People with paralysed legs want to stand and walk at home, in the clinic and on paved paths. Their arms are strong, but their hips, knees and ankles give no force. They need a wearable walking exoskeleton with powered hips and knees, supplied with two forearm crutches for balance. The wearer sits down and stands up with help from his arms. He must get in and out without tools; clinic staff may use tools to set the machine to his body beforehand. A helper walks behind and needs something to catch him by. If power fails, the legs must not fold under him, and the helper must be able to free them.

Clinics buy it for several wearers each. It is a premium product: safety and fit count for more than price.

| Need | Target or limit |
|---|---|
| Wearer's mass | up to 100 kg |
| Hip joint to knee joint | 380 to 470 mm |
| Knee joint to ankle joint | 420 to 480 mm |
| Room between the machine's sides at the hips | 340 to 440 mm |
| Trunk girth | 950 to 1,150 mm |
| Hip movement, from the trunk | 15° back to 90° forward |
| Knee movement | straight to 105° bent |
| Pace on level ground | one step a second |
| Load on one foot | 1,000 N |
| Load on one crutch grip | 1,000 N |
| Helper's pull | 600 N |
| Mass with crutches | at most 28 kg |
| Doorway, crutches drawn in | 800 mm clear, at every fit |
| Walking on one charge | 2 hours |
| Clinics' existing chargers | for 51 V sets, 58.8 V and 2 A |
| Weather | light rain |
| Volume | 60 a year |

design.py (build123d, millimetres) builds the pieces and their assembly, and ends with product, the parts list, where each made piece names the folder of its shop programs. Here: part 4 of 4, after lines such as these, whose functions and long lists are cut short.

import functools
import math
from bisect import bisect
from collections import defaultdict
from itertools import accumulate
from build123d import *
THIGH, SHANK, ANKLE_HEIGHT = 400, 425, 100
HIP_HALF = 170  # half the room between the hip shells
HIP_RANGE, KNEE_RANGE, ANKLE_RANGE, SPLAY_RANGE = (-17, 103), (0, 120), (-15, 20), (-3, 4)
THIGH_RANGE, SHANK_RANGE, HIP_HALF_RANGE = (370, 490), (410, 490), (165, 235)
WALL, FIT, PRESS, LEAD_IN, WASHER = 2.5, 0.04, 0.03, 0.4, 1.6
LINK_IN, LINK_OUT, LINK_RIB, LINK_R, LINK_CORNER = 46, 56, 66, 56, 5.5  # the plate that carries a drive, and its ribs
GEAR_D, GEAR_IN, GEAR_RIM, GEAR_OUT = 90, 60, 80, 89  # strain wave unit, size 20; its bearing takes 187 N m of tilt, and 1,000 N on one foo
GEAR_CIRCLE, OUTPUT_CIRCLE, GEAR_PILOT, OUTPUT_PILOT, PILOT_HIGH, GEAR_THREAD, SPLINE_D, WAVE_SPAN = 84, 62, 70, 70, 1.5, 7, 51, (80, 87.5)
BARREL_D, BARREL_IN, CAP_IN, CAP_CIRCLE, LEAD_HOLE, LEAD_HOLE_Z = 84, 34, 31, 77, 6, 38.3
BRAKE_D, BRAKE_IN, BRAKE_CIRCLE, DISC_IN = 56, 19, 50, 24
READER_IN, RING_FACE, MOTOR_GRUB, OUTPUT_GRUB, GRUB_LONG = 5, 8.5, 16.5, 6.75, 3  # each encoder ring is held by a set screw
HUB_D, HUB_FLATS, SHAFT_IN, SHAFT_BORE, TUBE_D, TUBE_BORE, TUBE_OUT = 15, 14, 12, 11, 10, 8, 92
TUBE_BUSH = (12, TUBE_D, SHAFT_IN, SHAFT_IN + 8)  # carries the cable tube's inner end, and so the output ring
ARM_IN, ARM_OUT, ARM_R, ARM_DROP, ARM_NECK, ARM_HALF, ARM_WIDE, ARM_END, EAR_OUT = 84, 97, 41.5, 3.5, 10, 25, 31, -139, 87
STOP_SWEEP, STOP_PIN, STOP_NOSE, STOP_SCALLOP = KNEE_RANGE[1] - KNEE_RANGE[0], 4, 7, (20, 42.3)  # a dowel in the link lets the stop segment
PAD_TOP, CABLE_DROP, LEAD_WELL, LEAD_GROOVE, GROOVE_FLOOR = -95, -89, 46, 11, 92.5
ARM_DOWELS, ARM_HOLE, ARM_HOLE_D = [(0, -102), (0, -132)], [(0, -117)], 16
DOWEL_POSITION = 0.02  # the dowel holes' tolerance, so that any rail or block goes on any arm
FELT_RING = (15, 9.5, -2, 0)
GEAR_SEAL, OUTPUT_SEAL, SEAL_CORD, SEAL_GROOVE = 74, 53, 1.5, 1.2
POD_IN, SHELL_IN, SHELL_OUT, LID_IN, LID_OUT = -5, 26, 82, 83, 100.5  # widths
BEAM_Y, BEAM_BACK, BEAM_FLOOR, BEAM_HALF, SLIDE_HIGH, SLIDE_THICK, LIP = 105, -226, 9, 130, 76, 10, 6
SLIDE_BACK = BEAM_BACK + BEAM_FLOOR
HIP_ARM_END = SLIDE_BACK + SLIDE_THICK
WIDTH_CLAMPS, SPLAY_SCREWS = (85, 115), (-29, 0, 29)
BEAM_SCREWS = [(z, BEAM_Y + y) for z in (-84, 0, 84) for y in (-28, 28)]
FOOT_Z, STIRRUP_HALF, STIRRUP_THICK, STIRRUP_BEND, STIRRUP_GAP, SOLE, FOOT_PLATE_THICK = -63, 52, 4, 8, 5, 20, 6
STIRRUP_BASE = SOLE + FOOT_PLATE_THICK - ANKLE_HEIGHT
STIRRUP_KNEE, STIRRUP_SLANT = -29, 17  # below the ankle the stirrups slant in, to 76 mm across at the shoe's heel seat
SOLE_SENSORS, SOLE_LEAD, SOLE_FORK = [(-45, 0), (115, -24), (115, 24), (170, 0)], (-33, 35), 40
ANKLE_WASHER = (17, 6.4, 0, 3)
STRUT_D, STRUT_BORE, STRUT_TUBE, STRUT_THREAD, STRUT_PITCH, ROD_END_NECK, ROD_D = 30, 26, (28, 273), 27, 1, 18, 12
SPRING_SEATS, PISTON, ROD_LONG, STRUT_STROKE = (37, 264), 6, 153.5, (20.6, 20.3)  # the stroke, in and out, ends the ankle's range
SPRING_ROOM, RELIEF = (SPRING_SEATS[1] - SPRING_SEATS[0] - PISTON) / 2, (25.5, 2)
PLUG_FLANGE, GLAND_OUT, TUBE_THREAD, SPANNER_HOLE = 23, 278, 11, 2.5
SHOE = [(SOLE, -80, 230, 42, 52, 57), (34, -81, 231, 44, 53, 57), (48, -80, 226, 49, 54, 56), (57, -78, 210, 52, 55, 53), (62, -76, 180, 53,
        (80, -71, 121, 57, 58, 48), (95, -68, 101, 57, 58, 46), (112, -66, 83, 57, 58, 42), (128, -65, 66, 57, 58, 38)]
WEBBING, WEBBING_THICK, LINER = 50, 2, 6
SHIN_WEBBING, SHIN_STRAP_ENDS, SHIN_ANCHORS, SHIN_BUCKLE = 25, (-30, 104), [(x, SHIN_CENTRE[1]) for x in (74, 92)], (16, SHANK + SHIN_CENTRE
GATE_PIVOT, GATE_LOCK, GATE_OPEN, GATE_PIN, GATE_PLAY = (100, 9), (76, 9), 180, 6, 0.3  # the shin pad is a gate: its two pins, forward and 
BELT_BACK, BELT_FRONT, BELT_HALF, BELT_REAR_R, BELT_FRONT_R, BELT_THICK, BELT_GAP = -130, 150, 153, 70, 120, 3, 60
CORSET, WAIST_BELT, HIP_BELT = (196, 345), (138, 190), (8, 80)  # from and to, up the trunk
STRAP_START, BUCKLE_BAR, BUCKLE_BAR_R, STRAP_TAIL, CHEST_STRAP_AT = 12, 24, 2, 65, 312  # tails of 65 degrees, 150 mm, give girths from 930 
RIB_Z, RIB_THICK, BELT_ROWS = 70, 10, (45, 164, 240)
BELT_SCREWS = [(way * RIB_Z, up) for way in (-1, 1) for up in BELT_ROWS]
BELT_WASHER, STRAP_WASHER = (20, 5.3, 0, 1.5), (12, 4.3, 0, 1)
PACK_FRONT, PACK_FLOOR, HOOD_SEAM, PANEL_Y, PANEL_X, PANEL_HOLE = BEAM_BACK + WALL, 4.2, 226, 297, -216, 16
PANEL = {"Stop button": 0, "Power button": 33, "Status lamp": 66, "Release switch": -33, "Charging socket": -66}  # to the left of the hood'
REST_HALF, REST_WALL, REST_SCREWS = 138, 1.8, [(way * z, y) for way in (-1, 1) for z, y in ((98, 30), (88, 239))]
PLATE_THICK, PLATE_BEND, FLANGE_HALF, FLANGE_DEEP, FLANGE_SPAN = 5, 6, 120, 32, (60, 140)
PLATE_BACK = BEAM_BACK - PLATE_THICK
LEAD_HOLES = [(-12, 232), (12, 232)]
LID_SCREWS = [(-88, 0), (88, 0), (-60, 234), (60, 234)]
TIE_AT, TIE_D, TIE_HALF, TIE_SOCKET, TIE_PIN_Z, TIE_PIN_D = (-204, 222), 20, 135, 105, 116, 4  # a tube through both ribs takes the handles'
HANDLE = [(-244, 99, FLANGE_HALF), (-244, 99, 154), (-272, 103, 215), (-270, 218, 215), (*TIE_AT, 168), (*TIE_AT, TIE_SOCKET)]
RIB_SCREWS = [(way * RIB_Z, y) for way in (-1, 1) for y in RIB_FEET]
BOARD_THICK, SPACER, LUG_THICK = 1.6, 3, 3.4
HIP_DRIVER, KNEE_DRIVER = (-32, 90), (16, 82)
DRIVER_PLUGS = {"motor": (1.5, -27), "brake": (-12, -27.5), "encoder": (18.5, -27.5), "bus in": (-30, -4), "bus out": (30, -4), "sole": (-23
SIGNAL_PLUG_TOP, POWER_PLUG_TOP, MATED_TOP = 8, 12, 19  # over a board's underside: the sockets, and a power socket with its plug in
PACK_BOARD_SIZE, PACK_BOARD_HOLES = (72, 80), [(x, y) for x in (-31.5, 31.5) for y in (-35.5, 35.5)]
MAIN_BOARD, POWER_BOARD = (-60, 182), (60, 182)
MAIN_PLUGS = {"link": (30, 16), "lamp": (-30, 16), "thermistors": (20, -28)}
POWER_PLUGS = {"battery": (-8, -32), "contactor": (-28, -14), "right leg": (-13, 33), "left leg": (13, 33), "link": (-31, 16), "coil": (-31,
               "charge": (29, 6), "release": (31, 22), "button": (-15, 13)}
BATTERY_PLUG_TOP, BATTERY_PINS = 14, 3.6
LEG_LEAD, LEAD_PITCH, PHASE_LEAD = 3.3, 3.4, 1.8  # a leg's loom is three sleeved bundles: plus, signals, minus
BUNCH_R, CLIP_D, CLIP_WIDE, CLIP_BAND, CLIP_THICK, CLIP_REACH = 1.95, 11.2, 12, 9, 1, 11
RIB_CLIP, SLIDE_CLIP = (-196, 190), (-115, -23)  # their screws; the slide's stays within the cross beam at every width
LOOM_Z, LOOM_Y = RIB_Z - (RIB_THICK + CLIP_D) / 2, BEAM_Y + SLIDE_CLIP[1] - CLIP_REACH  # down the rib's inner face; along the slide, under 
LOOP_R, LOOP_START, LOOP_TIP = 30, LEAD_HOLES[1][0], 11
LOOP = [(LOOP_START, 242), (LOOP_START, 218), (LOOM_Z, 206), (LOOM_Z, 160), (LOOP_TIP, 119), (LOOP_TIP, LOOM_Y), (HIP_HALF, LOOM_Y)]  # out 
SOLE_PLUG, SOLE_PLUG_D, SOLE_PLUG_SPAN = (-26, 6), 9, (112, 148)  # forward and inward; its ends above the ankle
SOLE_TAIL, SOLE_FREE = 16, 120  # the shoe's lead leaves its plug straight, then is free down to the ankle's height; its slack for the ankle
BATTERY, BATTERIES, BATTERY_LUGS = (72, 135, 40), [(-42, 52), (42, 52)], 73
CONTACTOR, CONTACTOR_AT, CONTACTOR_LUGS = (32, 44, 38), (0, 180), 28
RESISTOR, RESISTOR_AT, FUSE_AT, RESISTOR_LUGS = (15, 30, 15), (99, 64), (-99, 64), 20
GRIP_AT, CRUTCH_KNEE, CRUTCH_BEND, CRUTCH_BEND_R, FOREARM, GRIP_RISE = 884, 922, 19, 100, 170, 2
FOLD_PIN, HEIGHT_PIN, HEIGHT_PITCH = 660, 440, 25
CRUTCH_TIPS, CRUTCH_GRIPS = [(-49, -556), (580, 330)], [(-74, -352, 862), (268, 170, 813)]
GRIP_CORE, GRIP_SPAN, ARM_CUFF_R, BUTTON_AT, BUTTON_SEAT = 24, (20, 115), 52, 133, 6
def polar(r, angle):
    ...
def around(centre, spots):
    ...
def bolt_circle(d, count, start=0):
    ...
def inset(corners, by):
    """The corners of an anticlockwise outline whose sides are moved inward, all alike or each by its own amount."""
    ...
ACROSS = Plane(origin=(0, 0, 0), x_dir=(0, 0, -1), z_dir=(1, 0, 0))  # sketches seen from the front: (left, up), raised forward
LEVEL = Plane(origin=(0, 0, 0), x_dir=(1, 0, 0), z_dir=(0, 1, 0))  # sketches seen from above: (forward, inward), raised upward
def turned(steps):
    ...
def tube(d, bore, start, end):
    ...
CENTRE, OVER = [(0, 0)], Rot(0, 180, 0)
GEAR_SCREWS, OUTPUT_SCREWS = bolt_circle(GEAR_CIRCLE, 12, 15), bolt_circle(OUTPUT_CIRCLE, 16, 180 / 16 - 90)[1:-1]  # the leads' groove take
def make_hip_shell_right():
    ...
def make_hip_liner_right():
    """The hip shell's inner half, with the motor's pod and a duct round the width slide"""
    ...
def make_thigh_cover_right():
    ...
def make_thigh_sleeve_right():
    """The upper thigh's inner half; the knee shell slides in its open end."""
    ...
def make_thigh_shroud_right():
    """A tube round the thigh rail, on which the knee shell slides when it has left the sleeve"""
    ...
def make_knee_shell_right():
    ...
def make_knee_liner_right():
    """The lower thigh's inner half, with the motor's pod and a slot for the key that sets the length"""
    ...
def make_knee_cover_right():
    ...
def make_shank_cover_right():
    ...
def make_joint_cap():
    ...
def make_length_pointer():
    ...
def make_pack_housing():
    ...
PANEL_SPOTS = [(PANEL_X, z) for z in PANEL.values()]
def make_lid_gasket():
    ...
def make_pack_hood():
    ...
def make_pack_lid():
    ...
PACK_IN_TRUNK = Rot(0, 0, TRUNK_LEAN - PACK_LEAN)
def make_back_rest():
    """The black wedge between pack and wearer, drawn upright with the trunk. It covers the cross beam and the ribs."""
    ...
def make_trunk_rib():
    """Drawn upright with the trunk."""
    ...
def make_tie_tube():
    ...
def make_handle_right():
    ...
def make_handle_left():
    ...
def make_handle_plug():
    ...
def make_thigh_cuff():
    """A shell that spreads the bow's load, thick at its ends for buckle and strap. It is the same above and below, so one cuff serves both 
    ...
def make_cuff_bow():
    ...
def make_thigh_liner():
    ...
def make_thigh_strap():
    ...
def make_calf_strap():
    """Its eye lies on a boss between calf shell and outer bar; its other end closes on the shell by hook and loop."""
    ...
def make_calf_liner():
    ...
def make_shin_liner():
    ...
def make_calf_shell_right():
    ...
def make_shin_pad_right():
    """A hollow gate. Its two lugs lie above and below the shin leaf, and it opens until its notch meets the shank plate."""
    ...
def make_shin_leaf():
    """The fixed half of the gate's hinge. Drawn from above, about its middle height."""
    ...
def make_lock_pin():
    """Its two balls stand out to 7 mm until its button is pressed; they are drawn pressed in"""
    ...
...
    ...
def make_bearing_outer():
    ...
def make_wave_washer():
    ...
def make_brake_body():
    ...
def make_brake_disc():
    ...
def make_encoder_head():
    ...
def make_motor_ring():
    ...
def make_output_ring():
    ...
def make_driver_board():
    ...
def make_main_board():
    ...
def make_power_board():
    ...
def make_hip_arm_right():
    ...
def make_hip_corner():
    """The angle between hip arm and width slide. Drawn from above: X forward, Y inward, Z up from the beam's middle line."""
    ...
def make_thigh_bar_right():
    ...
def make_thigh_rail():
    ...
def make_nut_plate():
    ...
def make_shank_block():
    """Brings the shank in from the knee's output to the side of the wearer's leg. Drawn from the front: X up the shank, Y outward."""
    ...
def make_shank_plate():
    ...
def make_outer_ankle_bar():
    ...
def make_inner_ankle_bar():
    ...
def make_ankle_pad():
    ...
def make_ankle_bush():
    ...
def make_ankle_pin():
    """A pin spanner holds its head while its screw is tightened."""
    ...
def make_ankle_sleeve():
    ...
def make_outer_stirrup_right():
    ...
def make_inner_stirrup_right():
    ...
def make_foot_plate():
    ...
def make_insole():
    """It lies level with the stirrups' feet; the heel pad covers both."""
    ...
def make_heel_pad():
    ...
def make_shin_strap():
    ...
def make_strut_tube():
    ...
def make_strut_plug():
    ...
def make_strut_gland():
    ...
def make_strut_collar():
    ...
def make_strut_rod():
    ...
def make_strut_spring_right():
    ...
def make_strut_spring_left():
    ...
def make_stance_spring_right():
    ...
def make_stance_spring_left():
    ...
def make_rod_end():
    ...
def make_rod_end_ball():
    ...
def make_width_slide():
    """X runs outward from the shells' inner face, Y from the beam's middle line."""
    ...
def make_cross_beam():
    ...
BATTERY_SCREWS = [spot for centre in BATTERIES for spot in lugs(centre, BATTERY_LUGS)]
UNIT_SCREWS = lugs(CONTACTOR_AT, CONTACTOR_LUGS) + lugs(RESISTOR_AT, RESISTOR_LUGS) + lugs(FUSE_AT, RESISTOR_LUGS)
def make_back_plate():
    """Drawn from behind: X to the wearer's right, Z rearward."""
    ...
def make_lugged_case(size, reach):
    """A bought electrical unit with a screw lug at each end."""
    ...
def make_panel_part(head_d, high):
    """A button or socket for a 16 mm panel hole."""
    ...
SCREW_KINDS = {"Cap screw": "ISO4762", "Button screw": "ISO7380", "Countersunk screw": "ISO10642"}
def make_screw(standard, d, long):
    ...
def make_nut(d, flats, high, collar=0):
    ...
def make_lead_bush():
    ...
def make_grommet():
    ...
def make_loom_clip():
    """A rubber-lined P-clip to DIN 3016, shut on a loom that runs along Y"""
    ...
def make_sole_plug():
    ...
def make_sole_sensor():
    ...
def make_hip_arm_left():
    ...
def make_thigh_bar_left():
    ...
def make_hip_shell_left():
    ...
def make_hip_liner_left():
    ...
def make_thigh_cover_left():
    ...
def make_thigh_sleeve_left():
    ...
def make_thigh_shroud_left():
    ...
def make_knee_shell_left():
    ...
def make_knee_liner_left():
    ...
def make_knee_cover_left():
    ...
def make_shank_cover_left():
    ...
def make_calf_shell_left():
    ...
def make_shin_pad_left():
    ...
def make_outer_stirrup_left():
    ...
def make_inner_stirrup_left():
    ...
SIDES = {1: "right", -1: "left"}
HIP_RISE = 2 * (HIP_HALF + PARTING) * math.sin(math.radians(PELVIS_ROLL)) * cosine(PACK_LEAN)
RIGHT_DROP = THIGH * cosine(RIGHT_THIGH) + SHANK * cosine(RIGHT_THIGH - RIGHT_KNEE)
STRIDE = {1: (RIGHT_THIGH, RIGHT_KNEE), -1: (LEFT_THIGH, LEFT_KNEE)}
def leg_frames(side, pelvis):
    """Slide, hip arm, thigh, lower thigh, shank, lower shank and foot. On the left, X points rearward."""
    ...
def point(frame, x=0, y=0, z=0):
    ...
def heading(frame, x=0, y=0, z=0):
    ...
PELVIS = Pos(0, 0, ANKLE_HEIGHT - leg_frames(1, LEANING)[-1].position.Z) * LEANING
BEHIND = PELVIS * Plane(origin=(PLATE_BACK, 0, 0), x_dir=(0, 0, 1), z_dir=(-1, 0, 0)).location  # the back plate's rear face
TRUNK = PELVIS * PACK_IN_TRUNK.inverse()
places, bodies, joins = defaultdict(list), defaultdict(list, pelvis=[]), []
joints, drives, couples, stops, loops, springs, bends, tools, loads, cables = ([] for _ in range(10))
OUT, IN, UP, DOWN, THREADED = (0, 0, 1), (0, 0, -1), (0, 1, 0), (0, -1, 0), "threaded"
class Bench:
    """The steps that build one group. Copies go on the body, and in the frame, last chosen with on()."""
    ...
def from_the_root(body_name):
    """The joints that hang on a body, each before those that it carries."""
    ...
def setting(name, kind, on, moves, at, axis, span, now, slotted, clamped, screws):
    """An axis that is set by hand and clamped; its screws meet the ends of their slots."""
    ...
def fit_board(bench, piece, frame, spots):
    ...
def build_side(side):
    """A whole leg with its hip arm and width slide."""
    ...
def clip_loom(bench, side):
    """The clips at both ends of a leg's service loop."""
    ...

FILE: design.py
def build_pack(bench):
    bench.on("pelvis", BEHIND).put("Back plate", Pos(0, 0, -PLATE_THICK))
    bench.screws("Grommet", LEAD_HOLES, 0)
    for piece, spot in (("Contactor", CONTACTOR_AT), ("Brake resistor", RESISTOR_AT), ("Fuse", FUSE_AT)):
        bench.put(piece, Pos(*spot))
    bench.screws("Button screw M4x8", UNIT_SCREWS, LUG_THICK)
    for piece, spot in (("Main board", MAIN_BOARD), ("Power board", POWER_BOARD)):
        fit_board(bench, piece, BEHIND * Pos(*spot, SPACER), PACK_BOARD_HOLES)
    bench.on("pelvis", PELVIS).put("Pack housing", way=DOWN, travel=300)
    beam = bench.put("Cross beam", Pos(BEAM_BACK, BEAM_Y, 0) * ACROSS.location, (1, 0, 0))
    bench.on("pelvis", BEHIND).screws("Button screw M5x12", BEAM_SCREWS, 0)
    hood = bench.on("pelvis", PELVIS).aside("hood")
    hood.put("Lid gasket", way=(-1, 0, 0), join=(hood.put("Pack hood"), "glue"))
    hood.on("pelvis", PELVIS * LEVEL.location)
    for piece, spot in zip(PANEL, PANEL_SPOTS):
        hood.screws(piece, [spot], PANEL_Y)
    hood.put("Panel nut", hood.at(PANEL_SPOTS, PANEL_Y - 3, IN), [(0, 0, -16), (-30, 0, -22), (0, 0, -60)])
    bench.take(hood, UP)

    for side, hand in SIDES.items():
        leg, slider = build_side(side)
        bench.on("pelvis", PELVIS * ACROSS.location, -side).take(leg, OUT, 60)
        clamps = [(z, BEAM_Y) for z in WIDTH_CLAMPS]
        bench.screws("Washer M8", clamps, HIP_ARM_END)
        screws = bench.screws("Cap screw M8x20", clamps, HIP_ARM_END + WASHER)
        setting(f"{hand} width", "slide", "pelvis", f"{hand} slide", point(PELVIS, SLIDE_BACK, BEAM_Y, side * WIDTH_CLAMPS[0]), heading(PELVIS, z=side), HIP_HALF_RANGE, HIP_HALF, slider, beam, screws[::-1])

    ribs = bench.on("pelvis", PELVIS).put("Trunk rib", [Pos(0, 0, side * RIB_Z) * PACK_IN_TRUNK.inverse() for side in SIDES], (1, 0, 0))
    tie = bench.put("Tie tube", Pos(*TIE_AT), travel=300)
    bench.on("pelvis", BEHIND).screws("Countersunk screw M5x16", RIB_SCREWS, 0)
    loads.extend({"on": rib, "newtons": 564, "way": heading(TRUNK, 1), "at": point(TRUNK, BELT_BACK - WALL, BELT_ROWS[-1], side * RIB_Z)} for side, rib in zip(SIDES, ribs))  # a hip's peak torque
    for side in SIDES:
        clip_loom(bench, side)
    rest = Bench("back support").on("pelvis", TRUNK)
    wedge = rest.put("Back rest")
    rest.on("pelvis", BEHIND).screws("Insert M4x8", REST_SCREWS, PLATE_BACK - PACK_FRONT, join=(wedge, "press"))
    bench.on("pelvis", BEHIND).take(rest, IN, 60)
    bench.put("Button screw M4x16", bench.at(REST_SCREWS, 0), travel=20)
    for side, hand in SIDES.items():
        foot = Pos(*HANDLE[0][:2], side * FLANGE_HALF) * Rot(0, 90 - 90 * side, 0)
        rail = bench.on("pelvis", PELVIS).aside(f"{hand} handle")
        handle = rail.put(f"Handle {hand}")
        rail.put("Handle plug", foot, (0, 0, -side), join=(handle, "glue"))
        bench.take(rail, (0, 0, side), 40)
        bench.put("Spring pin 4x20", Pos(*TIE_AT, side * TIE_PIN_Z) * ACROSS.location, (1, 0, 0), join=(tie, "press"))
        for piece, under in (("Washer M6", PLATE_THICK), ("Button screw M6x16", PLATE_THICK + WASHER)):
            bench.put(piece, foot * Pos(0, 0, -under) * OVER, [(0, 0, -side * 110), (-120, 0, 0)])
    loads.append({"on": handle, "newtons": 600, "way": (-1, 0, 0), "at": point(PELVIS, -271, 160, -HANDLE[2][2])})  # a helper catches the wearer

    bench.on("pelvis", BEHIND).screws("Battery", BATTERIES, 0)
    bench.screws("Button screw M4x8", BATTERY_SCREWS, LUG_THICK)
    bench.on("pelvis", PELVIS).put("Pack lid", way=(-1, 0, 0))
    bench.on("pelvis", BEHIND).screws("Button screw M4x8", LID_SCREWS, LUG_THICK)

    bench.on("pelvis", TRUNK * LEVEL.location)
    corset, waist, hips = (bench.put(piece, way=(1, 0, 0), travel=40) for piece in ("Corset", "Waist belt", "Hip belt"))
    for band, height in ((corset, CHEST_STRAP_AT), (waist, sum(WAIST_BELT) / 2), (hips, sum(HIP_BELT) / 2)):
        straps = Bench(f"straps of {band}").on("pelvis", bench.frame * Pos(0, 0, height))
        straps.put("Belt buckle", Plane.YZ.offset(BELT_FRONT).location)
        for turn in (0, 180):
            straps.put("Trunk strap", Rot(turn, 0, 0), THREADED, join=(band, "sew"))
        bench.take(straps, (1, 0, 0), 160)
    bench.on("pelvis", TRUNK * ACROSS.location).screws("Belt washer", BELT_SCREWS, BELT_BACK + BELT_THICK)
    bench.screws("Button screw M5x16", BELT_SCREWS, BELT_BACK + BELT_THICK + BELT_WASHER[-1])
    bench.put("Back pad", Pos(0, 0, BELT_BACK + BELT_THICK), join=(corset, "glue"))
    wire_pack()


def build_crutch(hand, tip, grip):
    along = (Vector(grip) - Vector(tip)).normalized()
    lean = math.sqrt(1 - along.Z ** 2)
    origin = Vector(*tip, 6 + 16 * lean) - along * 6
    frame = Plane(origin=origin, x_dir=Vector(0, 1, 0).cross(along), z_dir=along).location
    bench = Bench(f"{hand} crutch").on("pelvis", frame)
    across = Rot(90, 0, 0)
    upper = bench.put("Crutch upper tube")
    handle = bench.put("Crutch handle", GRIP_PLANE.location, IN, 320, (upper, "glue"))
    bench.put("Spring pin 6x36", Pos(0, 0, GRIP_AT) * across, UP, join=(upper, "press"))
    bench.put("Handle collar", way=IN, travel=320, join=(upper, "glue"))
    bench.put("Upper collar", way=IN, join=(upper, "glue"))
    middle = bench.put("Crutch middle tube", way=IN)
    bench.put("Spring pin 6x26", Pos(0, 0, FOLD_PIN) * across, UP, join=(upper, "press"))
    bench.put("Lower collar", way=IN, join=(middle, "glue"))
    lower = bench.put("Crutch lower tube", way=IN, travel=200)
    bench.put("Height clip", Pos(0, 0, HEIGHT_PIN), UP, join=(middle, "snap"))
    housing = bench.put("Tip housing", way=IN, join=(lower, "glue"))
    bench.put("Tip ring", way=IN, join=(housing, "glue"))
    bench.put("Ferrule", way=IN, join=(housing, "glue"))
    bench.on("pelvis", frame * FOREARM_PLANE.location).put("Crutch cuff", join=(upper, "glue"))
    bench.on("pelvis", frame * GRIP_PLANE.location).put("Crutch grip", join=(handle, "glue"))
    bench.put("Remote pod", join=(handle, "glue"))
    palm = point(bench.frame, z=sum(GRIP_SPAN) / 2)
    loads.append({"on": handle, "newtons": 1000, "way": (origin - palm).normalized(), "at": palm})  # a stumble
    bench.on("pelvis", bench.frame * Pos(0, 0, BUTTON_AT) * across).put("Remote button")
    bench.screws("Button screw M3x8", CENTRE, -BUTTON_SEAT - 4, IN)  # frees the button for a new cell
    return bench


# ================================================================ cables
def lead(d, finish, *runs):
    """A cable through corners that are rounded to over three diameters, or to a radius of their own (0 where it runs straight on). Each run is a body, a frame and corners in it."""
    corners = [(body_name, point(frame, *corner[:3])) for body_name, frame, *some in runs for corner in some]
    radii = [(*corner, 3.15 * d)[3] for _, _, *some in runs for corner in some]
    ways = [(b[1] - a[1]).normalized() for a, b in zip(corners, corners[1:])]
    through = [[*corners[0], ways[0]]]
    for (body_name, corner), r, before, after in zip(corners[1:], radii[1:], ways, ways[1:]):
        reach = r * math.tan(math.radians(before.get_angle(after) / 2))
        through += [[body_name, corner - before * reach, before]] + [[body_name, corner + after * reach, after]] * bool(r)
    cables.append({"d": d, "finish": finish + " rubber", "through": through + [[*corners[-1], ways[-1]]]})

def wire_drive(body_name, barrel, board):
    for k, ((x, z), colour) in enumerate(zip(sorted(bolt_circle(2.6, 4, 20), reverse=True), ("orange", "orange", "orange", "white"))):
        plug = around(DRIVER_PLUGS["motor"], [(3 * k - 4.5, 0)])[0]
        lead(PHASE_LEAD, colour, (body_name, barrel, (x, 32.5, LEAD_HOLE_Z + z), (x, 48.5 + z, LEAD_HOLE_Z + z), (3 * x, 39, LINK_IN - SPACER - MATED_TOP - 8)),
             (body_name, board, (*plug, MATED_TOP + 8), (*plug, POWER_PLUG_TOP)))
    for plug, d, z in (("brake", 2, BRAKE_IN + 4), ("encoder", 2.5, READER_IN + 5)):
        toward = point(barrel.inverse() * board, *DRIVER_PLUGS[plug])
        start = polar(BRAKE_D / 2, math.degrees(math.atan2(toward.Y, toward.X)))
        lead(d, "grey", (body_name, barrel, (*start, z), (toward.X, toward.Y, z)), (body_name, board, (*DRIVER_PLUGS[plug], SIGNAL_PLUG_TOP)))


def service_loop(side, spread, aside, ahead):
    """The runs of one bundle: over the tie tube, down through the rib's clip, round the loop and out through the slide's clip.
    spread: its place in the flat loom; aside, ahead: its place in the bunch."""
    rib_x, slide_x = RIB_CLIP[0] + CLIP_REACH + ahead, HIP_ARM_END + CLIP_D / 2 + ahead
    _, outward, downward, inward, upper, lower, _ = [(y, side * z) for z, y, _ in inset([(*corner, 0) for corner in LOOP], -side * aside)]
    fixed = (rib_x, LOOP[0][1], side * LOOP_START - spread), (rib_x, *outward), (rib_x, *downward), (rib_x, RIB_CLIP[1], inward[1], 0), (rib_x, *inward, LOOP_R)
    moving = ((rib_x + slide_x) / 2, *upper, LOOP_R), (slide_x, *lower, LOOP_R), *((slide_x, lower[0], side * (HIP_HALF + z), 0) for z in (SLIDE_CLIP[0], 0))
    return ("pelvis", PELVIS, *fixed), (f"{SIDES[side]} slide", PELVIS, *moving)


def wire_leg(side, hip_drive, knee_drive):
    hand, (slide, arm, thigh, knee, shank, ankle, foot) = SIDES[side], leg_frames(side, PELVIS)

    def run(body_name, frame, *corners):
        return f"{hand} {body_name}", frame, *[(side * x, y, z) for x, y, z in corners]

    wire_drive(f"{hand} hip arm", *hip_drive)
    wire_drive(f"{hand} lower thigh", *knee_drive)
    reach, rise = DRIVER_PLUGS["bus out"]
    (hip_rear, hip_front), (_, knee_front) = (around(centre, [(-reach, rise), (reach, rise)]) for centre in (HIP_DRIVER, KNEE_DRIVER))
    plug_z, pod_z, groove_z = LINK_IN - SPACER - POWER_PLUG_TOP, POD_IN + WALL + 1.9, GROOVE_FLOOR + 1.9
    over_plug, under_cap = LINK_IN - SPACER - MATED_TOP - 13, LID_OUT + 3
    (plug_x, plug_y), (hole_x, hole_y) = around(POWER_BOARD, [POWER_PLUGS[f"{hand} leg"]])[0], LEAD_HOLES[side > 0]
    for k, colour in zip((-1, 0, 1), ("red", "grey", "black")):
        s, (tube_x, tube_y) = k * LEAD_PITCH, polar(BUNCH_R, 90 - 120 * k)  # side by side, but bunched in the service loop and the cable tube
        arch, level = 43 - 6 * side + s, LOOM_Y - side * s
        lead(LEG_LEAD, colour, ("pelvis", BEHIND, (plug_x + s, plug_y, SPACER + POWER_PLUG_TOP), (plug_x + s, plug_y, arch), (hole_x - s, hole_y, arch), (hole_x - s, hole_y, -7)),
             *service_loop(side, s, tube_x, tube_y),  # the loop gives slack to the width slide
             run("hip arm", arm, (-198, level, 34), (-170, level, 34), *((x, hip_rear[1] - side * s, z) for x, z in ((-125, 34), (-84, 34), (-84, over_plug), (hip_rear[0], over_plug), (hip_rear[0], plug_z)))))
        lead(LEG_LEAD, colour, run("hip arm", arm, (hip_front[0], hip_front[1] + s, plug_z), (hip_front[0] - 6 + s, hip_front[1] - 6, pod_z)), run("hip arm", thigh, (tube_x, tube_y - 0.7, pod_z)),
             run("thigh", thigh, (tube_x, tube_y, under_cap), (s, -31, groove_z), (s, CABLE_DROP, groove_z), (s, CABLE_DROP + 2, 62 + s), (49 + s, -85.5, 62 + s), (49 + s, -136, 62)),
             run("lower thigh", knee, (37 + s, 215, 75), (37 + s, 150, 75), (37 + s, 150, 54), (37 + s, 232, 54), (37 + s, 232, 33),  # the loop gives slack to the thigh's slide
                 (37 + s, 103, 33), (37 + s, 103, over_plug), (knee_front[0] + s, knee_front[1], over_plug), (knee_front[0] + s, knee_front[1], plug_z)))

    lead(5, "black", (f"{hand} lower thigh", knee_drive[1], *((side * reach, rise + y, POWER_PLUG_TOP) for y in (-5, 5))))  # a plug with the bus's 240 ohm end resistor

    sole_plug, floor, (x, inward), (low, high), (rise_x, rise_z) = DRIVER_PLUGS["sole"], SOLE - 1.8 - ANKLE_HEIGHT, SOLE_PLUG, SOLE_PLUG_SPAN, SOLE_LEAD
    lead(2.5, "black", (f"{hand} lower thigh", knee_drive[1], (*sole_plug, SIGNAL_PLUG_TOP), (*sole_plug, 28)), run("lower thigh", knee, (12, 32, pod_z), (0, 0, pod_z)),
         run("shank", shank, (0, 0, under_cap), (0, -31, groove_z), (0, CABLE_DROP - 2, groove_z), (0, CABLE_DROP - 2, 12), (31, CABLE_DROP - 2, 12), (31, -206, 12), (-24, -206, 12), (-24, -226, 14), (26, -226, 14)),  # slack for the shank's slide
         run("lower shank", ankle, (24, 180, 12), (x, 178, 12), (x, high + 10, -inward), (x, high, -inward)))
    tail, entry = (x, low - SOLE_TAIL, -inward), (rise_x, 0, -17)
    top, bottom = (point(frame, side * ahead, up, out) for frame, (ahead, up, out) in ((ankle, tail), (foot, entry)))
    bow = heading(ankle, -side, 0, -1).project_to_plane(Plane((0, 0, 0), z_dir=top - bottom)).normalized() * math.sqrt(SOLE_FREE ** 2 - (top - bottom).length ** 2) / 2
    lead(2.5, "black", run("lower shank", ankle, (x, low, -inward), tail), run("lower shank", Pos((top + bottom) / 2 + bow), (0, 0, 0)),
         run("foot", foot, entry, (rise_x, STIRRUP_KNEE, -17), (rise_x, STIRRUP_BASE + 6, FOOT_Z + rise_z), (rise_x, floor, FOOT_Z + rise_z), (SOLE_FORK, floor, FOOT_Z), (SOLE_SENSORS[-1][0] - 9, floor, FOOT_Z)))
    for (x0, z0), (x1, z1) in (((-36, 0), (SOLE_FORK, 0)), ((115, -15), (115, -1.3)), ((115, 15), (115, 1.3))):
        lead(1, "grey", run("foot", foot, (x0, floor, FOOT_Z + z0), (x1, floor, FOOT_Z + z1)))


def wire_pack():
    def wire(d, finish, *corners):
        lead(d, finish, ("pelvis", BEHIND, *corners))

    def down_to(name, high, top=SIGNAL_PLUG_TOP, dx=0, dy=0, board=(POWER_BOARD, POWER_PLUGS)):
        x, y = around(board[0], [board[1][name]])[0]
        return (x + dx, y + dy, high), (x + dx, y + dy, SPACER + top)

    def from_hood(name, dx=0):
        return [(dx - PANEL[name], PANEL_Y - under, PLATE_BACK - PANEL_X) for under in (18, 26)]

    end, main = BATTERIES[0][1] + BATTERY[1] / 2, (MAIN_BOARD, MAIN_PLUGS)
    wire(3.6, "red", (-14, end, 20), (-14, 135, 20), (14, 135, 20), (14, end, 20))
    wire(3.6, "red", (-78, 28, 22), (-99, 28, 22), (-99, 49, 10))
    wire(3.6, "red", (-99, 79, 10), (-99, 110, 26), (-70, 143, 41), *down_to("battery", 41, BATTERY_PLUG_TOP, -BATTERY_PINS))
    wire(3.6, "black", (66, end, 35), (62, 132, 41), *down_to("battery", 41, BATTERY_PLUG_TOP, BATTERY_PINS))
    for dy in (-BATTERY_PINS, BATTERY_PINS):
        wire(3.6, "red", (8, 168 + dy, CONTACTOR[2]), (8, 168 + dy, 50), *down_to("contactor", 50, BATTERY_PLUG_TOP, 0, dy))
    wire(2, "grey", (CONTACTOR[0] / 2, 183, 26), *down_to("coil", 26))
    wire(3, "grey", (99, 79, 10), (99, 110, 26), *down_to("resistor", 33, POWER_PLUG_TOP))
    wire(3.5, "grey", *down_to("link", 45, board=main)[::-1], *down_to("link", 45))
    for x, dx in ((-42, -2), (28, 2)):
        wire(2, "grey", (x, end, 27), (x + dx, 141, 27), *down_to("thermistors", 27, dx=dx, board=main))
    wire(2.5, "yellow", *from_hood("Stop button"), (6, 256, 18), (26, 238, 21), (29, 208, 21), *down_to("stop", 21))
    wire(3, "black", *from_hood("Charging socket"), (70, 256, 14), (97, 225, 32), *down_to("charge", 32, POWER_PLUG_TOP))
    wire(3, "grey", *from_hood("Power button"), (-33, 256, 20), (-28, 207, 52), *down_to("button", 52))
    wire(3, "grey", *from_hood("Release switch"), (40, 256, 14), (88, 228, 23), *down_to("release", 23))
    for s, colour in zip((-2, 0, 2), ("red", "green", "black")):
        wire(1.2, colour, *from_hood("Status lamp", s), (s - 70, 256, 14), (s - 90, 228, 21 - s), *down_to("lamp", 21 - s, dy=s, board=main))


def walk(steps=4, phases=8, stride=226, lift=55):
    def angles(side, x, high):
        drop = RIGHT_DROP + HIP_RISE * (side < 0) - high
        far = math.hypot(x, drop)
        knee = 180 - math.degrees(math.acos((THIGH ** 2 + SHANK ** 2 - far ** 2) / (2 * THIGH * SHANK)))
        return math.degrees(math.atan2(x, drop) + math.asin(SHANK * math.sin(math.radians(knee)) / far)), knee

    moves = []
    for k in range(1, steps * phases + 1):
        move = {}
        for side, hand in SIDES.items():
            forward, raised = polar(side, -180 * k / phases)
            for heel_off in range(0, 200, 2):
                high = lift * max(raised, 0) + heel_off
                thigh, knee = angles(side, stride * forward, high)
                ankle = min(max(knee - thigh, ANKLE_RANGE[0] + 0.5), ANKLE_RANGE[1] - 0.5)
                if high >= SHOE[0][2] * math.sin(math.radians(knee - thigh - ankle)) + lift * max(raised, 0) / 4:
                    break
            thigh_now, knee_now = STRIDE[side]
            move |= {f"{hand} {axis}": round(angle, 1) for axis, angle in (("hip", thigh - thigh_now), ("knee", knee - knee_now), ("ankle", ankle - knee_now + thigh_now))}
        moves.append({"move": move, "seconds": 0.2, "steady": True})
    return moves


def build():
    line = Bench("exoskeleton")
    build_pack(line)
    for (side, hand), tip, grip in zip(SIDES.items(), CRUTCH_TIPS, CRUTCH_GRIPS):
        line.on("pelvis", Location()).take(build_crutch(hand, tip, grip), (0, -side, 0))
    return line.steps


# ================================================================ list of pieces
def both(*names):
    return [f"{name} {hand}" for name in names for hand in SIDES.values()]


def thread(male, d, pitch, start, end, x=0, y=0):
    return {"male": male, "d": d, "pitch": pitch, "from": [x, y, start], "to": [x, y, end]}


def grub_thread(z, hub_d, bore):
    return {"male": False, "d": 2, "pitch": 0.4, "from": [0, hub_d / 2, z], "to": [0, bore / 2, z]}


MADE = [
    ("PA12", "white paint", both("Thigh cover", "Thigh sleeve", "Thigh shroud", "Knee cover") + ["Pack hood"]),
    ("ASA", "white paint", both("Hip shell", "Hip liner", "Knee shell") + ["Pack housing"]),  # keeps its shape to 95 C round the motors and the brake resistor
    ("ASA", "black plastic", both("Knee liner")),
    ("ASA", "dark grey paint", ["Pack lid"]),
    ("PETG", "black plastic", ["Back rest"]),
    ("PA12", "black plastic", both("Shin pad") + ["Length pointer", "Handle collar", "Crutch cuff", "Remote pod", "Tip housing"]),
    ("PA12", "#262622 plastic", both("Shank cover", "Calf shell") + ["Thigh cuff"]),
    ("aluminium 7075-T6", "aluminium", ["Drive housing", "Motor cap", "Output arm", "Hip corner", "Thigh rail", "Shank block", "Outer ankle bar", "Inner ankle bar", "Width slide", "Cross beam", "Strut rod", "Foot plate",
                                        "Stop segment", "Trunk rib"] + both("Hip arm", "Thigh bar")),
    ("aluminium 7075-T6", "black paint", ["Shank plate", "Shin leaf", "Cuff bow"]),
    ("aluminium 6061-T6", "black paint", ["Joint cap", "Crutch handle", "Crutch upper tube", "Crutch middle tube", "Crutch lower tube", "Upper collar", "Lower collar"]),
    ("aluminium 6061-T6", "#6b675a paint", ["Strut tube", "Strut plug", "Strut collar"]),
    ("PA12", "#d9541e paint", ["Tip ring"]),
    ("aluminium 6061-T6", "aluminium", ["Cable tube", "Tie tube", "Handle plug"] + both("Handle")),
    ("aluminium 5052-H32", "aluminium", ["Back plate"]),
    ("alloy steel 42CrMo4", "steel", ["Motor shaft"]),
    ("stainless steel 420", "stainless steel", ["Ankle pin", "Ankle sleeve"]),
    ("structural steel S355", "black paint", both("Outer stirrup", "Inner stirrup")),
    ("structural steel S355", "zinc steel", ["Nut plate"]),
    ("phosphor bronze", "bronze", ["Ankle bush", "Strut gland"]),
    ("FR4", "green plastic", ["Driver board", "Main board", "Power board"]),
    ("spring steel", "steel", both("Strut spring", "Stance spring")),
    ("fabric", "black fabric", ["Corset", "Waist belt", "Hip belt", "Thigh strap", "Calf strap", "Shin strap"]),
    ("fabric", "#2a2a2a fabric", ["Trunk strap"]),
    ("foam", "black foam", ["Back pad", "Thigh liner", "Calf liner", "Shin liner", "Ankle pad", "Insole", "Heel pad"]),
]
GEAR = "strain wave reducer, high-torque hat type with crossed roller bearing for 187 N m of tilt, size 20, 120:1, 52 N m rated, 113 N m peak"
MOTOR = "frameless brushless motor 69 x 23, 48 V 270 W, 7 A, 0.62 N m, with a 10k thermistor in its winding"
BRAKE = "spring-applied brake 56 x 12, 48 V 5 W, 0.8 N m, hub bore 15 with two flats 14"
ROD_END = "rod end M6 male, ISO 12240-4 series K"
PLANNED_THREADS = {"Strut tube": [thread(False, STRUT_THREAD, STRUT_PITCH, end, end + way * TUBE_THREAD) for end, way in zip(STRUT_TUBE, (1, -1))],
                   "Strut plug": [thread(True, STRUT_THREAD, STRUT_PITCH, STRUT_TUBE[0] + RELIEF[1], SPRING_SEATS[0]), thread(False, 6, 1, ROD_END_NECK, ROD_END_NECK + 20)],
                   "Strut gland": [thread(True, STRUT_THREAD, STRUT_PITCH, STRUT_TUBE[1] - RELIEF[1], SPRING_SEATS[1])]}
PANEL_THREAD = [thread(True, PANEL_HOLE, 1, 0, -10)]
# Name: what is bought, material, finish, grams, threads.
BOUGHT = {
    "Flexspline": (GEAR, "steel", "steel", 400),
    "Circular spline": (GEAR, "steel", "steel", 335, [thread(False, 3, 0.5, GEAR_OUT, GEAR_OUT - GEAR_THREAD, *spot) for spot in OUTPUT_SCREWS]),
    "Wave generator": (GEAR, "steel", "steel", 75),
    "Motor stator": (MOTOR, "steel", "copper", 175),
    "Motor rotor": (MOTOR, "steel", "steel", 55),
    "Brake body": (BRAKE, "steel", "blackened steel", 150),
    "Brake disc": (BRAKE, "steel", "steel", 20),
    "Encoder head": ("dual absolute magnetic encoder, reading head, 3.3 V, SPI", "aluminium", "black paint", 25),
    "Motor ring": ("encoder magnet ring 31 mm on a 15 mm hub", "steel", "steel", 23, [grub_thread(MOTOR_GRUB, 21, HUB_D)]),
    "Output ring": ("encoder magnet ring 18 mm on a 10 mm hub", "steel", "steel", 7, [grub_thread(OUTPUT_GRUB, 16, TUBE_D)]),
    "Tube bush": ("wrapped plain bush with PTFE lining, ISO 3547, 10 x 12 x 8", "steel", "steel", 2),
    "Bearing inner": ("ball bearing 6803-2RS, 17 x 26 x 5", "steel", "steel", 3),
    "Bearing outer": ("ball bearing 6803-2RS, 17 x 26 x 5", "steel", "steel", 5),
    "Wave washer": ("wave washer for a 26 mm bearing", "spring steel", "steel", 0.5),
    "Ankle washer": ("thick washer DIN 7349 M6, 6.4 x 17 x 3", "stainless steel", "stainless steel", 4.6),
    "Belt washer": ("mudguard washer 5.3 x 20 x 1.5", "stainless steel", "stainless steel", 3.5),
    "Strap washer": ("large washer ISO 7093 M4, 4.3 x 12 x 1", "stainless steel", "blackened steel", 0.8),
    "Lock pin": ("ball lock pin 6 mm, grip length 70, with button head", "stainless steel", "blackened steel", 26),
    "Felt ring": ("felt sealing ring 9.5 x 15 x 2", "felt", "grey fabric", 0.1),
    "Height clip": ("crutch height clip for 22 mm tube, with 6 mm steel pin", "PA6", "black plastic", 8),
    "Rod end": (ROD_END, "steel", "zinc steel", 17, [thread(True, 6, 1, 14, 36)]),
    "Rod end ball": (ROD_END, "steel", "steel", 5),
    "Spacer": ("nylon spacer 6 x 3.2 x 3", "PA6", "white plastic", 0.1),
    "Lead bush": ("silicone cable bush 6 x 4.6 x 7", "silicone", "black rubber", 0.1),
    "Lid gasket": ("self-adhesive closed-cell EPDM foam tape 6 x 3, cut to length", "foam", "black foam", 1),
    "Grommet": ("rubber grommet for a 14 mm hole, bore 10.5", "rubber", "black rubber", 1),
    "Loom clip": ("rubber-lined cable P-clip DIN 3016, for 7 mm, band 9, for an M4 screw", "steel", "zinc steel", 3),
    "Sole sensor": ("force sensing resistor 18.5 mm with puck", "PET", "black plastic", 1),
    "Sole plug": ("cable socket and plug M8, 5 poles, mated", "PA6", "black plastic", 9),
    "Shoe upper": ("lasted leather upper of an orthosis shoe, with laces and soft quarters, size 45 extra wide", "leather", "#1b1b1b plastic", 140),
    "Shoe sole": ("foam rubber shoe sole, size 45 extra wide", "rubber", "black rubber", 190),
    "Buckle": ("screw-on cam buckle for 50 mm webbing", "aluminium", "aluminium", 24),
    "Shin buckle": ("screw-on cam buckle for 25 mm webbing", "aluminium", "aluminium", 15),
    "Belt buckle": ("side release buckle 50 mm, adjustable at both sides, 1,500 N", "acetal (POM)", "black plastic", 28),
    "Battery": ("lithium-ion battery 7S2P 25.55 V 5.7 Ah, 30 A and 60 A for 10 s, in a hard case with thermistor and a protection board for two in series", "ABS", "#23408e plastic", 760),
    "Contactor": ("DC contactor 60 V 50 A, coil 12 V 1.5 W", "PA6", "black plastic", 90),
    "Brake resistor": ("aluminium-clad brake resistor 15 ohm 25 W with a thermal switch that opens at 90 C", "aluminium", "brass", 18),
    "Fuse": ("fuse 80 V 40 A in a bolt-down holder", "PA6", "black plastic", 14),
    "Stop button": ("emergency stop switch 16 mm, latching, 2 NC, 60 V 1 A", "PA6", "red plastic", 18, PANEL_THREAD),
    "Power button": ("latching push switch 16 mm with 12 V lamp, 60 V 1 A", "stainless steel", "stainless steel", 16, PANEL_THREAD),
    "Status lamp": ("panel indicator 16 mm, red and green LED, 3 V 10 mA", "PC", "black plastic", 8, PANEL_THREAD),
    "Release switch": ("key switch 16 mm with spring return, 60 V 1 A", "stainless steel", "stainless steel", 24, PANEL_THREAD),
    "Charging socket": ("keyed panel socket 16 mm, 60 V 5 A", "brass", "black plastic", 16, PANEL_THREAD),
    "Panel nut": ("panel nut M16x1", "brass", "nickel", 3, [thread(False, PANEL_HOLE, 1, 0, 3)]),
    "Crutch grip": ("foam rubber grip 24 x 95", "rubber", "black rubber", 20),
    "Remote button": ("wireless Bluetooth push button 18 mm with its own coin cell", "ABS", "red plastic", 9, [thread(False, 3, 0.5, -BUTTON_SEAT, 0)]),
    "Ferrule": ("rubber crutch ferrule 20 x 44", "rubber", "black rubber", 32),
    "Spring pin 4x20": ("spring pin ISO 8752 4 x 20", "spring steel", "blackened steel", 1.2),
    "Spring pin 6x26": ("spring pin ISO 8752 6 x 26", "spring steel", "blackened steel", 3.5),
    "Spring pin 6x36": ("spring pin ISO 8752 6 x 36", "spring steel", "blackened steel", 4.8),
}
STANDARD = {"Insert M3": "INSERT M3x4", "Insert M4": "INSERT M4x6", "Dowel 6x16": "ISO2338 6x16", "Dowel 6x60": "ISO2338 6x60", "Dowel 4x20": "ISO2338 4x20", "Washer M6": "ISO7089 M6", "Washer M8": "ISO7089 M8",
            "Lock nut M6": "ISO7040 M6", "Jam nut M6": "ISO4035 M6", "Insert M4x8": "INSERT M4x8", "Set screw M2x3": "ISO4026 M2x3", "Gear seal": "ORING 74x1.5", "Output seal": "ORING 53x1.5"}


def list_pieces():
    pieces = {name: {"folder": name.lower().replace(" ", "_"), "material": material, "finish": finish} for material, finish, names in MADE for name in names}
    for name, threads in PLANNED_THREADS.items():
        pieces[name]["threads"] = threads
    pieces |= {name: dict(zip(("bought", "material", "finish", "grams", "threads"), facts)) for name, facts in BOUGHT.items()}
    pieces |= {name: {"bought": size} for name, size in STANDARD.items()}
    return pieces | {name: {"bought": name.replace(kind, standard)} for name in places for kind, standard in SCREW_KINDS.items() if name.startswith(kind)}


def list_tolerances():
    dowel_holes = {"Output arm": [(x, y, ARM_IN + 4) for x, y in ARM_DOWELS], "Thigh rail": [(x, y, ARM_IN - 4) for x, y in ARM_DOWELS], "Shank block": [(y, ARM_IN - 4, x) for x, y in ARM_DOWELS]}
    return {name: {"features": [{"at": spot, "position": DOWEL_POSITION} for spot in spots]} for name, spots in dowel_holes.items()}


if __name__ == "__main__":
    order = build()

    def copies(name, piece):
        return [place * piece for place in places[name]]

    assembly = Compound(children=[
        *copies("Back plate", make_back_plate()),  # Back plate
        *copies("Grommet", make_grommet()),  # Grommet
        *copies("Contactor", make_lugged_case(CONTACTOR, CONTACTOR_LUGS)),  # Contactor
        *copies("Brake resistor", make_lugged_case(RESISTOR, RESISTOR_LUGS)),  # Brake resistor
        *copies("Fuse", make_lugged_case(RESISTOR, RESISTOR_LUGS)),  # Fuse
        *copies("Spacer", tube(6, 3.2, 0, SPACER)),  # Spacer
        *copies("Main board", make_main_board()),  # Main board
        *copies("Power board", make_power_board()),  # Power board
        *copies("Pack housing", make_pack_housing()),  # Pack housing
        *copies("Cross beam", make_cross_beam()),  # Cross beam
        *copies("Trunk rib", make_trunk_rib()),  # Trunk rib
        *copies("Tie tube", make_tie_tube()),  # Tie tube
        *copies("Loom clip", make_loom_clip()),  # Loom clip
        *copies("Pack hood", make_pack_hood()),  # Pack hood
        *copies("Lid gasket", make_lid_gasket()),  # Lid gasket
        *copies("Stop button", make_panel_part(24, 18)),  # Stop button
        *copies("Power button", make_panel_part(14, 6)),  # Power button
        *copies("Status lamp", make_panel_part(14, 7)),  # Status lamp
        *copies("Release switch", make_panel_part(16, 7)),  # Release switch
        *copies("Charging socket", make_panel_part(16, 7)),  # Charging socket
        *copies("Panel nut", make_nut(PANEL_HOLE, 19, 3)),  # Panel nut
        *copies("Hip arm right", make_hip_arm_right()),  # Hip arm right
        *copies("Hip arm left", make_hip_arm_left()),  # Hip arm left
        *copies("Dowel 4x20", turned([[(STOP_PIN, 0, 20)]])),  # Dowel 4x20
        *copies("Hip corner", make_hip_corner()),  # Hip corner
        *copies("Motor shaft", make_motor_shaft()),  # Motor shaft
        *copies("Tube bush", tube(*TUBE_BUSH)),  # Tube bush
        *copies("Motor rotor", make_motor_rotor()),  # Motor rotor
        *copies("Bearing inner", make_bearing_inner()),  # Bearing inner
        *copies("Bearing outer", make_bearing_outer()),  # Bearing outer
        *copies("Drive housing", make_drive_housing()),  # Drive housing
        *copies("Motor stator", make_motor_stator()),  # Motor stator
        *copies("Wave washer", make_wave_washer()),  # Wave washer
        *copies("Motor cap", make_motor_cap()),  # Motor cap
        *copies("Lead bush", make_lead_bush()),  # Lead bush
        *copies("Gear seal", make_o_ring(GEAR_SEAL)),  # Gear seal
        *copies("Wave generator", make_wave_generator()),  # Wave generator
        *copies("Circular spline", make_circular_spline()),  # Circular spline
        *copies("Flexspline", make_flexspline()),  # Flexspline
        *copies("Stop segment", make_stop_segment()),  # Stop segment
        *copies("Hip shell right", make_hip_shell_right()),  # Hip shell right
        *copies("Insert M3", tube(4, 3, -4, 0)),  # Insert M3
        *copies("Output seal", make_o_ring(OUTPUT_SEAL)),  # Output seal
        *copies("Felt ring", tube(*FELT_RING)),  # Felt ring
        *copies("Output arm", make_output_arm()),  # Output arm
        *copies("Cable tube", make_cable_tube()),  # Cable tube
        *copies("Brake body", make_brake_body()),  # Brake body
        *copies("Brake disc", make_brake_disc()),  # Brake disc
        *copies("Motor ring", make_motor_ring()),  # Motor ring
        *copies("Output ring", make_output_ring()),  # Output ring
        *copies("Set screw M2x3", turned([[(2, -GRUB_LONG, 0)]])),  # Set screw M2x3
        *copies("Encoder head", make_encoder_head()),  # Encoder head
        *copies("Driver board", make_driver_board()),  # Driver board
        *copies("Hip liner right", make_hip_liner_right()),  # Hip liner right
        *copies("Thigh rail", make_thigh_rail()),  # Thigh rail
        *copies("Thigh shroud right", make_thigh_shroud_right()),  # Thigh shroud right
        *copies("Dowel 6x16", turned([[(6, 0, 16)]])),  # Dowel 6x16
        *copies("Thigh cover right", make_thigh_cover_right()),  # Thigh cover right
        *copies("Joint cap", make_joint_cap()),  # Joint cap
        *copies("Length pointer", make_length_pointer()),  # Length pointer
        *copies("Thigh sleeve right", make_thigh_sleeve_right()),  # Thigh sleeve right
        *copies("Thigh bar right", make_thigh_bar_right()),  # Thigh bar right
        *copies("Thigh bar left", make_thigh_bar_left()),  # Thigh bar left
        *copies("Nut plate", make_nut_plate()),  # Nut plate
        *copies("Knee shell right", make_knee_shell_right()),  # Knee shell right
        *copies("Knee liner right", make_knee_liner_right()),  # Knee liner right
        *copies("Shank cover right", make_shank_cover_right()),  # Shank cover right
        *copies("Shank block", make_shank_block()),  # Shank block
        *copies("Knee cover right", make_knee_cover_right()),  # Knee cover right
        *copies("Calf shell right", make_calf_shell_right()),  # Calf shell right
        *copies("Insert M4", tube(5, 4, -6, 0)),  # Insert M4
        *copies("Outer ankle bar", make_outer_ankle_bar()),  # Outer ankle bar
        *copies("Ankle bush", make_ankle_bush()),  # Ankle bush
        *copies("Inner ankle bar", make_inner_ankle_bar()),  # Inner ankle bar
        *copies("Shank plate", make_shank_plate()),  # Shank plate
        *copies("Foot plate", make_foot_plate()),  # Foot plate
        *copies("Insole", make_insole()),  # Insole
        *copies("Heel pad", make_heel_pad()),  # Heel pad
        *copies("Sole sensor", make_sole_sensor()),  # Sole sensor
        *copies("Shoe upper", make_shoe_upper()),  # Shoe upper
        *copies("Outer stirrup right", make_outer_stirrup_right()),  # Outer stirrup right
        *copies("Inner stirrup right", make_inner_stirrup_right()),  # Inner stirrup right
        *copies("Shoe sole", make_shoe_sole()),  # Shoe sole
        *copies("Ankle pin", make_ankle_pin()),  # Ankle pin
        *copies("Ankle sleeve", make_ankle_sleeve()),  # Ankle sleeve
        *copies("Ankle washer", tube(*ANKLE_WASHER)),  # Ankle washer
        *copies("Ankle pad", make_ankle_pad()),  # Ankle pad
        *copies("Sole plug", make_sole_plug()),  # Sole plug
        *copies("Calf liner", make_calf_liner()),  # Calf liner
        *copies("Calf strap", make_calf_strap()),  # Calf strap
        *copies("Washer M6", tube(12, 6.4, 0, WASHER)),  # Washer M6
        *copies("Shin pad right", make_shin_pad_right()),  # Shin pad right
        *copies("Shin leaf", make_shin_leaf()),  # Shin leaf
        *copies("Dowel 6x60", turned([[(GATE_PIN, 0, 60)]])),  # Dowel 6x60
        *copies("Lock pin", make_lock_pin()),  # Lock pin
        *copies("Shin liner", make_shin_liner()),  # Shin liner
        *copies("Shin strap", make_shin_strap()),  # Shin strap
        *copies("Shin buckle", make_buckle(SHIN_WEBBING)),  # Shin buckle
        *copies("Buckle", make_buckle(WEBBING)),  # Buckle
        *copies("Strap washer", tube(*STRAP_WASHER)),  # Strap washer
        *copies("Strut tube", make_strut_tube()),  # Strut tube
        *copies("Strut collar", make_strut_collar()),  # Strut collar
        *copies("Strut gland", make_strut_gland()),  # Strut gland
        *copies("Strut rod", make_strut_rod()),  # Strut rod
        *copies("Strut spring right", make_strut_spring_right()),  # Strut spring right
        *copies("Stance spring right", make_stance_spring_right()),  # Stance spring right
        *copies("Strut plug", make_strut_plug()),  # Strut plug
        *copies("Jam nut M6", make_nut(6, 10, 3)),  # Jam nut M6
        *copies("Rod end", make_rod_end()),  # Rod end
        *copies("Rod end ball", make_rod_end_ball()),  # Rod end ball
        *copies("Lock nut M6", make_nut(6, 10, 5.2, 1.8)),  # Lock nut M6
        *copies("Washer M8", tube(16, 8.4, 0, WASHER)),  # Washer M8
        *copies("Cuff bow", make_cuff_bow()),  # Cuff bow
        *copies("Thigh cuff", make_thigh_cuff()),  # Thigh cuff
        *copies("Thigh strap", make_thigh_strap()),  # Thigh strap
        *copies("Thigh liner", make_thigh_liner()),  # Thigh liner
        *copies("Width slide", make_width_slide()),  # Width slide
        *copies("Hip shell left", make_hip_shell_left()),  # Hip shell left
        *copies("Hip liner left", make_hip_liner_left()),  # Hip liner left
        *copies("Thigh shroud left", make_thigh_shroud_left()),  # Thigh shroud left
        *copies("Thigh cover left", make_thigh_cover_left()),  # Thigh cover left
        *copies("Thigh sleeve left", make_thigh_sleeve_left()),  # Thigh sleeve left
        *copies("Knee shell left", make_knee_shell_left()),  # Knee shell left
        *copies("Knee liner left", make_knee_liner_left()),  # Knee liner left
        *copies("Shank cover left", make_shank_cover_left()),  # Shank cover left
        *copies("Knee cover left", make_knee_cover_left()),  # Knee cover left
        *copies("Calf shell left", make_calf_shell_left()),  # Calf shell left
        *copies("Outer stirrup left", make_outer_stirrup_left()),  # Outer stirrup left
        *copies("Inner stirrup left", make_inner_stirrup_left()),  # Inner stirrup left
        *copies("Shin pad left", make_shin_pad_left()),  # Shin pad left
        *copies("Strut spring left", make_strut_spring_left()),  # Strut spring left
        *copies("Stance spring left", make_stance_spring_left()),  # Stance spring left
        *copies("Back rest", make_back_rest()),  # Back rest

        *copies("Insert M4x8", tube(5, 4, -8, 0)),  # Insert M4x8
        *copies("Handle right", make_handle_right()),  # Handle right
        *copies("Handle plug", make_handle_plug()),  # Handle plug
        *copies("Handle left", make_handle_left()),  # Handle left
        *copies("Spring pin 4x20", make_spring_pin(TIE_PIN_D, TIE_D)),  # Spring pin 4x20
        *copies("Battery", make_lugged_case(BATTERY, BATTERY_LUGS)),  # Battery
        *copies("Pack lid", make_pack_lid()),  # Pack lid
        *copies("Corset", make_corset()),  # Corset
        *copies("Waist belt", make_waist_belt()),  # Waist belt
        *copies("Hip belt", make_hip_belt()),  # Hip belt
        *copies("Belt buckle", make_belt_buckle()),  # Belt buckle
        *copies("Trunk strap", make_trunk_strap()),  # Trunk strap
        *copies("Belt washer", tube(*BELT_WASHER)),  # Belt washer
        *copies("Back pad", make_back_pad()),  # Back pad
        *copies("Crutch upper tube", make_crutch_upper_tube()),  # Crutch upper tube
        *copies("Crutch handle", make_crutch_handle()),  # Crutch handle
        *copies("Spring pin 6x36", make_spring_pin(6, 36)),  # Spring pin 6x36
        *copies("Handle collar", make_handle_collar()),  # Handle collar
        *copies("Upper collar", make_upper_collar()),  # Upper collar
        *copies("Crutch middle tube", make_crutch_middle_tube()),  # Crutch middle tube
        *copies("Spring pin 6x26", make_spring_pin(6, 26)),  # Spring pin 6x26
        *copies("Lower collar", make_lower_collar()),  # Lower collar
        *copies("Crutch lower tube", make_crutch_lower_tube()),  # Crutch lower tube
        *copies("Height clip", make_height_clip()),  # Height clip
        *copies("Tip housing", make_tip_housing()),  # Tip housing
        *copies("Tip ring", make_tip_ring()),  # Tip ring
        *copies("Ferrule", make_ferrule()),  # Ferrule
        *copies("Crutch cuff", make_crutch_cuff()),  # Crutch cuff
        *copies("Crutch grip", make_crutch_grip()),  # Crutch grip
        *copies("Remote pod", make_remote_pod()),  # Remote pod
        *copies("Remote button", make_remote_button()),  # Remote button
        *copies("Button screw M3x8", make_screw("ISO7380", 3, 8)),  # Button screw M3x8
        *copies("Button screw M4x12", make_screw("ISO7380", 4, 12)),  # Button screw M4x12
        *copies("Button screw M4x16", make_screw("ISO7380", 4, 16)),  # Button screw M4x16
        *copies("Button screw M4x8", make_screw("ISO7380", 4, 8)),  # Button screw M4x8
        *copies("Button screw M5x12", make_screw("ISO7380", 5, 12)),  # Button screw M5x12
        *copies("Button screw M5x16", make_screw("ISO7380", 5, 16)),  # Button screw M5x16
        *copies("Button screw M6x12", make_screw("ISO7380", 6, 12)),  # Button screw M6x12
        *copies("Button screw M6x16", make_screw("ISO7380", 6, 16)),  # Button screw M6x16
        *copies("Button screw M6x20", make_screw("ISO7380", 6, 20)),  # Button screw M6x20
        *copies("Button screw M6x25", make_screw("ISO7380", 6, 25)),  # Button screw M6x25
        *copies("Cap screw M2.5x30", make_screw("ISO4762", 2.5, 30)),  # Cap screw M2.5x30
        *copies("Cap screw M3x10", make_screw("ISO4762", 3, 10)),  # Cap screw M3x10
        *copies("Cap screw M3x14", make_screw("ISO4762", 3, 14)),  # Cap screw M3x14
        *copies("Cap screw M3x16", make_screw("ISO4762", 3, 16)),  # Cap screw M3x16
        *copies("Cap screw M3x25", make_screw("ISO4762", 3, 25)),  # Cap screw M3x25
        *copies("Cap screw M4x12", make_screw("ISO4762", 4, 12)),  # Cap screw M4x12
        *copies("Cap screw M4x20", make_screw("ISO4762", 4, 20)),  # Cap screw M4x20
        *copies("Cap screw M4x40", make_screw("ISO4762", 4, 40)),  # Cap screw M4x40
        *copies("Cap screw M5x20", make_screw("ISO4762", 5, 20)),  # Cap screw M5x20
        *copies("Cap screw M5x40", make_screw("ISO4762", 5, 40)),  # Cap screw M5x40
        *copies("Cap screw M5x45", make_screw("ISO4762", 5, 45)),  # Cap screw M5x45
        *copies("Cap screw M8x20", make_screw("ISO4762", 8, 20)),  # Cap screw M8x20
        *copies("Cap screw M8x30", make_screw("ISO4762", 8, 30)),  # Cap screw M8x30
        *copies("Countersunk screw M3x6", make_screw("ISO10642", 3, 6)),  # Countersunk screw M3x6
        *copies("Countersunk screw M4x10", make_screw("ISO10642", 4, 10)),  # Countersunk screw M4x10
        *copies("Countersunk screw M4x20", make_screw("ISO10642", 4, 20)),  # Countersunk screw M4x20
        *copies("Countersunk screw M5x10", make_screw("ISO10642", 5, 10)),  # Countersunk screw M5x10
        *copies("Countersunk screw M5x16", make_screw("ISO10642", 5, 16)),  # Countersunk screw M5x16
        *copies("Countersunk screw M6x25", make_screw("ISO10642", 6, 25)),  # Countersunk screw M6x25
    ])

    product = {
        "name": "Powered hip and knee exoskeleton with forearm crutches",
        "yearly": 60,
        "pieces": list_pieces(),
        "tolerances": list_tolerances(),
        "bodies": bodies,
        # Cap screws of the drives and clamps are of class 12.9, and all screws in metal get thread locker
        "joins": joins,
        "joints": from_the_root("pelvis"),
        "drives": drives,  # rated and peak are the gear's; the motor gives them at 6.3 and 15 A, with 70% efficiency
        "couples": couples,
        "stops": stops,
        "loops": loops,
        "springs": springs,
        "bends": bends,  # the shin straps slip out of their buckles as the gates open
        "tools": tools,
        # 51 V rail (58.8 V charged): two batteries in series, 40 A fuse, 4 mm2 leads, power board, contactor. It gives 25 A with all drives at their rating, and 45 A at their peak.
        # Each leg, 12.6 A rated and 22 A peak: its own 20 A slow fuse, and three 0.75 mm2 wires and three plug pins a pole to the hip driver and on to the knee driver. The grey bundle has CAN, SAFE and KEY.
        # 12 V, 1 A: converter on the power board, behind a 2 A fuse, a diode and the power button; it feeds the main board, the button's lamp and the coils of contactor and safety relay.
        # Each driver makes its own 12 V and 3.3 V, from SAFE until the rail is up; the contactor closes only once the precharge has brought the rail to 93% of the battery.
        # Stop button, by the yellow lead: one contact opens both coils, the other the supply of SAFE and the precharge. The main board's RUN signal opens both coils too.
        # SAFE enables the gate drivers and is the brakes' supply: if it fails anywhere, the bridges shut down and the brakes close, whatever the rail and the processors do.
        # Release switch: while a helper holds its key turned, KEY comes straight from battery or charger, and the brakes open with the bridges off.
        # Each motor: its driver's bridge, two plug pins a phase, three orange 1 mm2 leads (7 A, 15 A peak) and a white pair for its thermistor. Each brake: its driver's switches and a grey lead (0.1 A).
        # Each encoder: its driver's SPI plug. Sole sensors: the knee driver's analogue inputs, by the thin lead through the knee; the shoe unplugs at the calf shell.
        # Brake resistor: the power board's comparator switches it in at 63 V; it has its own 1.5 A slow fuse, and its thermal switch opens both coils.
        # Charging socket: 58.8 V, 2 A, through a diode. Crutch buttons: Bluetooth to the main board. Inertial sensor: on the main board.
        # Status lamp and the main board's buzzer announce each move, a fault, and a low or hot battery, whose volts and thermistors it reads.
        # All boards get an acrylic conformal coat, with their sockets masked
        # Looms are crimped and tested on the bench; their contacts pass the tubes and bushes and then click into the housings.
        "cables": cables,
        "order": order,
        "show": walk(),
        "balances": True,
        "carries": [{"on": ["Foot plate-1", "Foot plate-2"], "newtons": 1000}],
        "spec": {"grams": 25300, "volts": 51, "loads": loads},
    }
